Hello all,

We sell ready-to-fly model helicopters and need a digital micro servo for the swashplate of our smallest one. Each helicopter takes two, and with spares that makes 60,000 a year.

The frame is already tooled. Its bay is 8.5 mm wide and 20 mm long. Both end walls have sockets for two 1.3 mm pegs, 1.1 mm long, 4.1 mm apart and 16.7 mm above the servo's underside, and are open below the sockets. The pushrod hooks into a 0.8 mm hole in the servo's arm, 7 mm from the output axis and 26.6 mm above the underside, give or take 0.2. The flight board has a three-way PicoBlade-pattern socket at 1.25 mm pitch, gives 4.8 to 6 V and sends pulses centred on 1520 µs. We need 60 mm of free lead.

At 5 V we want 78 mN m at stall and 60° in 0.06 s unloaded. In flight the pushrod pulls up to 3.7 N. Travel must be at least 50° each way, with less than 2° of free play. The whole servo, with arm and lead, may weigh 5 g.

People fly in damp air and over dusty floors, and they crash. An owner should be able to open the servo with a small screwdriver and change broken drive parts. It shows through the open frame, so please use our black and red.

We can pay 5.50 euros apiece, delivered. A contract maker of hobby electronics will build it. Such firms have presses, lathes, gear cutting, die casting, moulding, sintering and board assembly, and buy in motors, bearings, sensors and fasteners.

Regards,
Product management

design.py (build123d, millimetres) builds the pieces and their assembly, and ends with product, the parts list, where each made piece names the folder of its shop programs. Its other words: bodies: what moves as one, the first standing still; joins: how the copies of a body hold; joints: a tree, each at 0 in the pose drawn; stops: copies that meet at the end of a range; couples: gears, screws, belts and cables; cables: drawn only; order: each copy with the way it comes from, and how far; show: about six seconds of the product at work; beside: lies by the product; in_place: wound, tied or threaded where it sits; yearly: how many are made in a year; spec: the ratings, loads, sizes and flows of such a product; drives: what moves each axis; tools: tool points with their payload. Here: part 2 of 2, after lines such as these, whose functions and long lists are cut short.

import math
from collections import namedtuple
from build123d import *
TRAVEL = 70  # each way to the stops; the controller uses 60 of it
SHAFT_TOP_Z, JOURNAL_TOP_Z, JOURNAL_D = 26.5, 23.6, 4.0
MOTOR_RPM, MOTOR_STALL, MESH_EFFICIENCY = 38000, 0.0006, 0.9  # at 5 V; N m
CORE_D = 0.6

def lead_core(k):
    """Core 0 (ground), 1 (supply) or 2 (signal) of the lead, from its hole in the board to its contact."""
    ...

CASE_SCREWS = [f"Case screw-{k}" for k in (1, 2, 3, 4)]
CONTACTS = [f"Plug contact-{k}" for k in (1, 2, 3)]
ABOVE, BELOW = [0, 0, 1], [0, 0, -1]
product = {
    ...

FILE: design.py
    # Supply: 4.8 to 6 V from the flight controller, 0.5 A at stall, by the red and brown cores (1 A) to J1.
    #   It feeds the regulator U2 and the H-bridge Q1 to Q6 (1 A), which drives, brakes and coasts, and has no state that shorts the supply.
    #   U1 measures the supply through R2 and R3. Its firmware is to cap the duty at 5 V across the motor,
    #   to brake before it reverses, and to cut the drive after 2 s of stall.
    # 3.3 V, 4 mA, from U2: the microcontroller U1 and the potentiometer.
    # Motor: the bridge's outputs, by its own two pins soldered into the board at J3.
    # Potentiometer: by its own three pins soldered into the board at J2; its wiper goes to U1's converter.
    # Command: 1520 us pulses by the orange core, through R1 to U1. When only the pulses stop, its firmware is to hold the last angle.
    #   Without supply the motor coasts; there is no holding brake and no stop button.
    "cables": [{"d": CORE_D, "finish": finish, "through": lead_core(k)} for k, finish in enumerate(("#6e3320 plastic", "#e02412 plastic", "#f59a1e plastic"))],
    "order": [
        {"put": ["Middle case-1"]},
        {"put": ["Long gear pin-1", "Short gear pin-1"], "from": ABOVE, "travel": 4},
        {"group": "motor", "steps": [
            {"put": ["Motor can-1", "Motor shaft-1"]},
            {"put": ["Motor pinion-1"], "from": ABOVE, "travel": 4},
            {"put": ["Insulating washer-1"], "from": BELOW, "travel": 3},
        ]},
        # The lead comes ready-made with its plug. Its bare end is passed through the bottom cover's slot and soldered in on the open bench.
        {"group": "drive unit", "steps": [
            {"put": ["Control board-1"]},
            {"put": ["Potentiometer body-1", "Potentiometer rotor-1"], "from": ABOVE, "travel": 3},  # soldered in a jig that centres it from the pilot holes
            {"put": ["@motor"], "from": ABOVE, "travel": 3},
        ]},
        {"put": ["@drive unit"], "from": BELOW, "travel": 16},  # the motor's pins are soldered from below once it is seated
        {"group": "sensor drive", "steps": [
            {"put": ["Sensor coupling-1"]},
            {"put": ["Sensor shaft-1"], "from": ABOVE, "travel": 4},
        ]},
        {"put": ["@sensor drive"], "from": ABOVE, "travel": 12},
        *[{"put": [gear], "from": ABOVE, "travel": 9} for gear in ("Second gear-1", "First gear-1", "Third gear-1", "Fourth gear-1", "Output gear-1")],
        {"put": ["Top cover-1"], "from": ABOVE, "travel": 14},
        {"put": ["Bottom cover-1"], "from": BELOW, "travel": 8},  # it slides up the lead
        {"put": CASE_SCREWS, "from": BELOW, "travel": 18},
        {"put": ["Lead glue-1"], "in_place": "poured"},
        {"put": ["Plug housing-1", *CONTACTS], "from": ABOVE, "travel": 8},
        {"put": ["Horn-1", "Horn screw-1"], "from": ABOVE, "travel": 8},
    ],
    "show": [
        {"move": {"output": 45}, "seconds": 1},
        {"move": {"output": -45}, "seconds": 1.2},
        {"move": {"output": 60}, "seconds": 1.2},
        {"move": {"output": -60}, "seconds": 1.4},
        {"move": {"output": 20}, "seconds": 0.7},
        {"move": {"output": 0}, "seconds": 0.5},
    ],
    "beside": ["Horn-1", "Horn screw-1"],
    "spec": {
        "size": [None, None, SHAFT_TOP_Z],
        "grams": 4.3,
        "volts": 5,
        "watts": 2.5,
        "work": [{"drive": "motor", "by": "motor", "out": "output", "travel": 2 * TRAVEL, "newtons": 78, "rated": MOTOR_STALL * 1000}],
        "loads": [{"joint": "output", "newton_metres": 0.078}],
    },
}
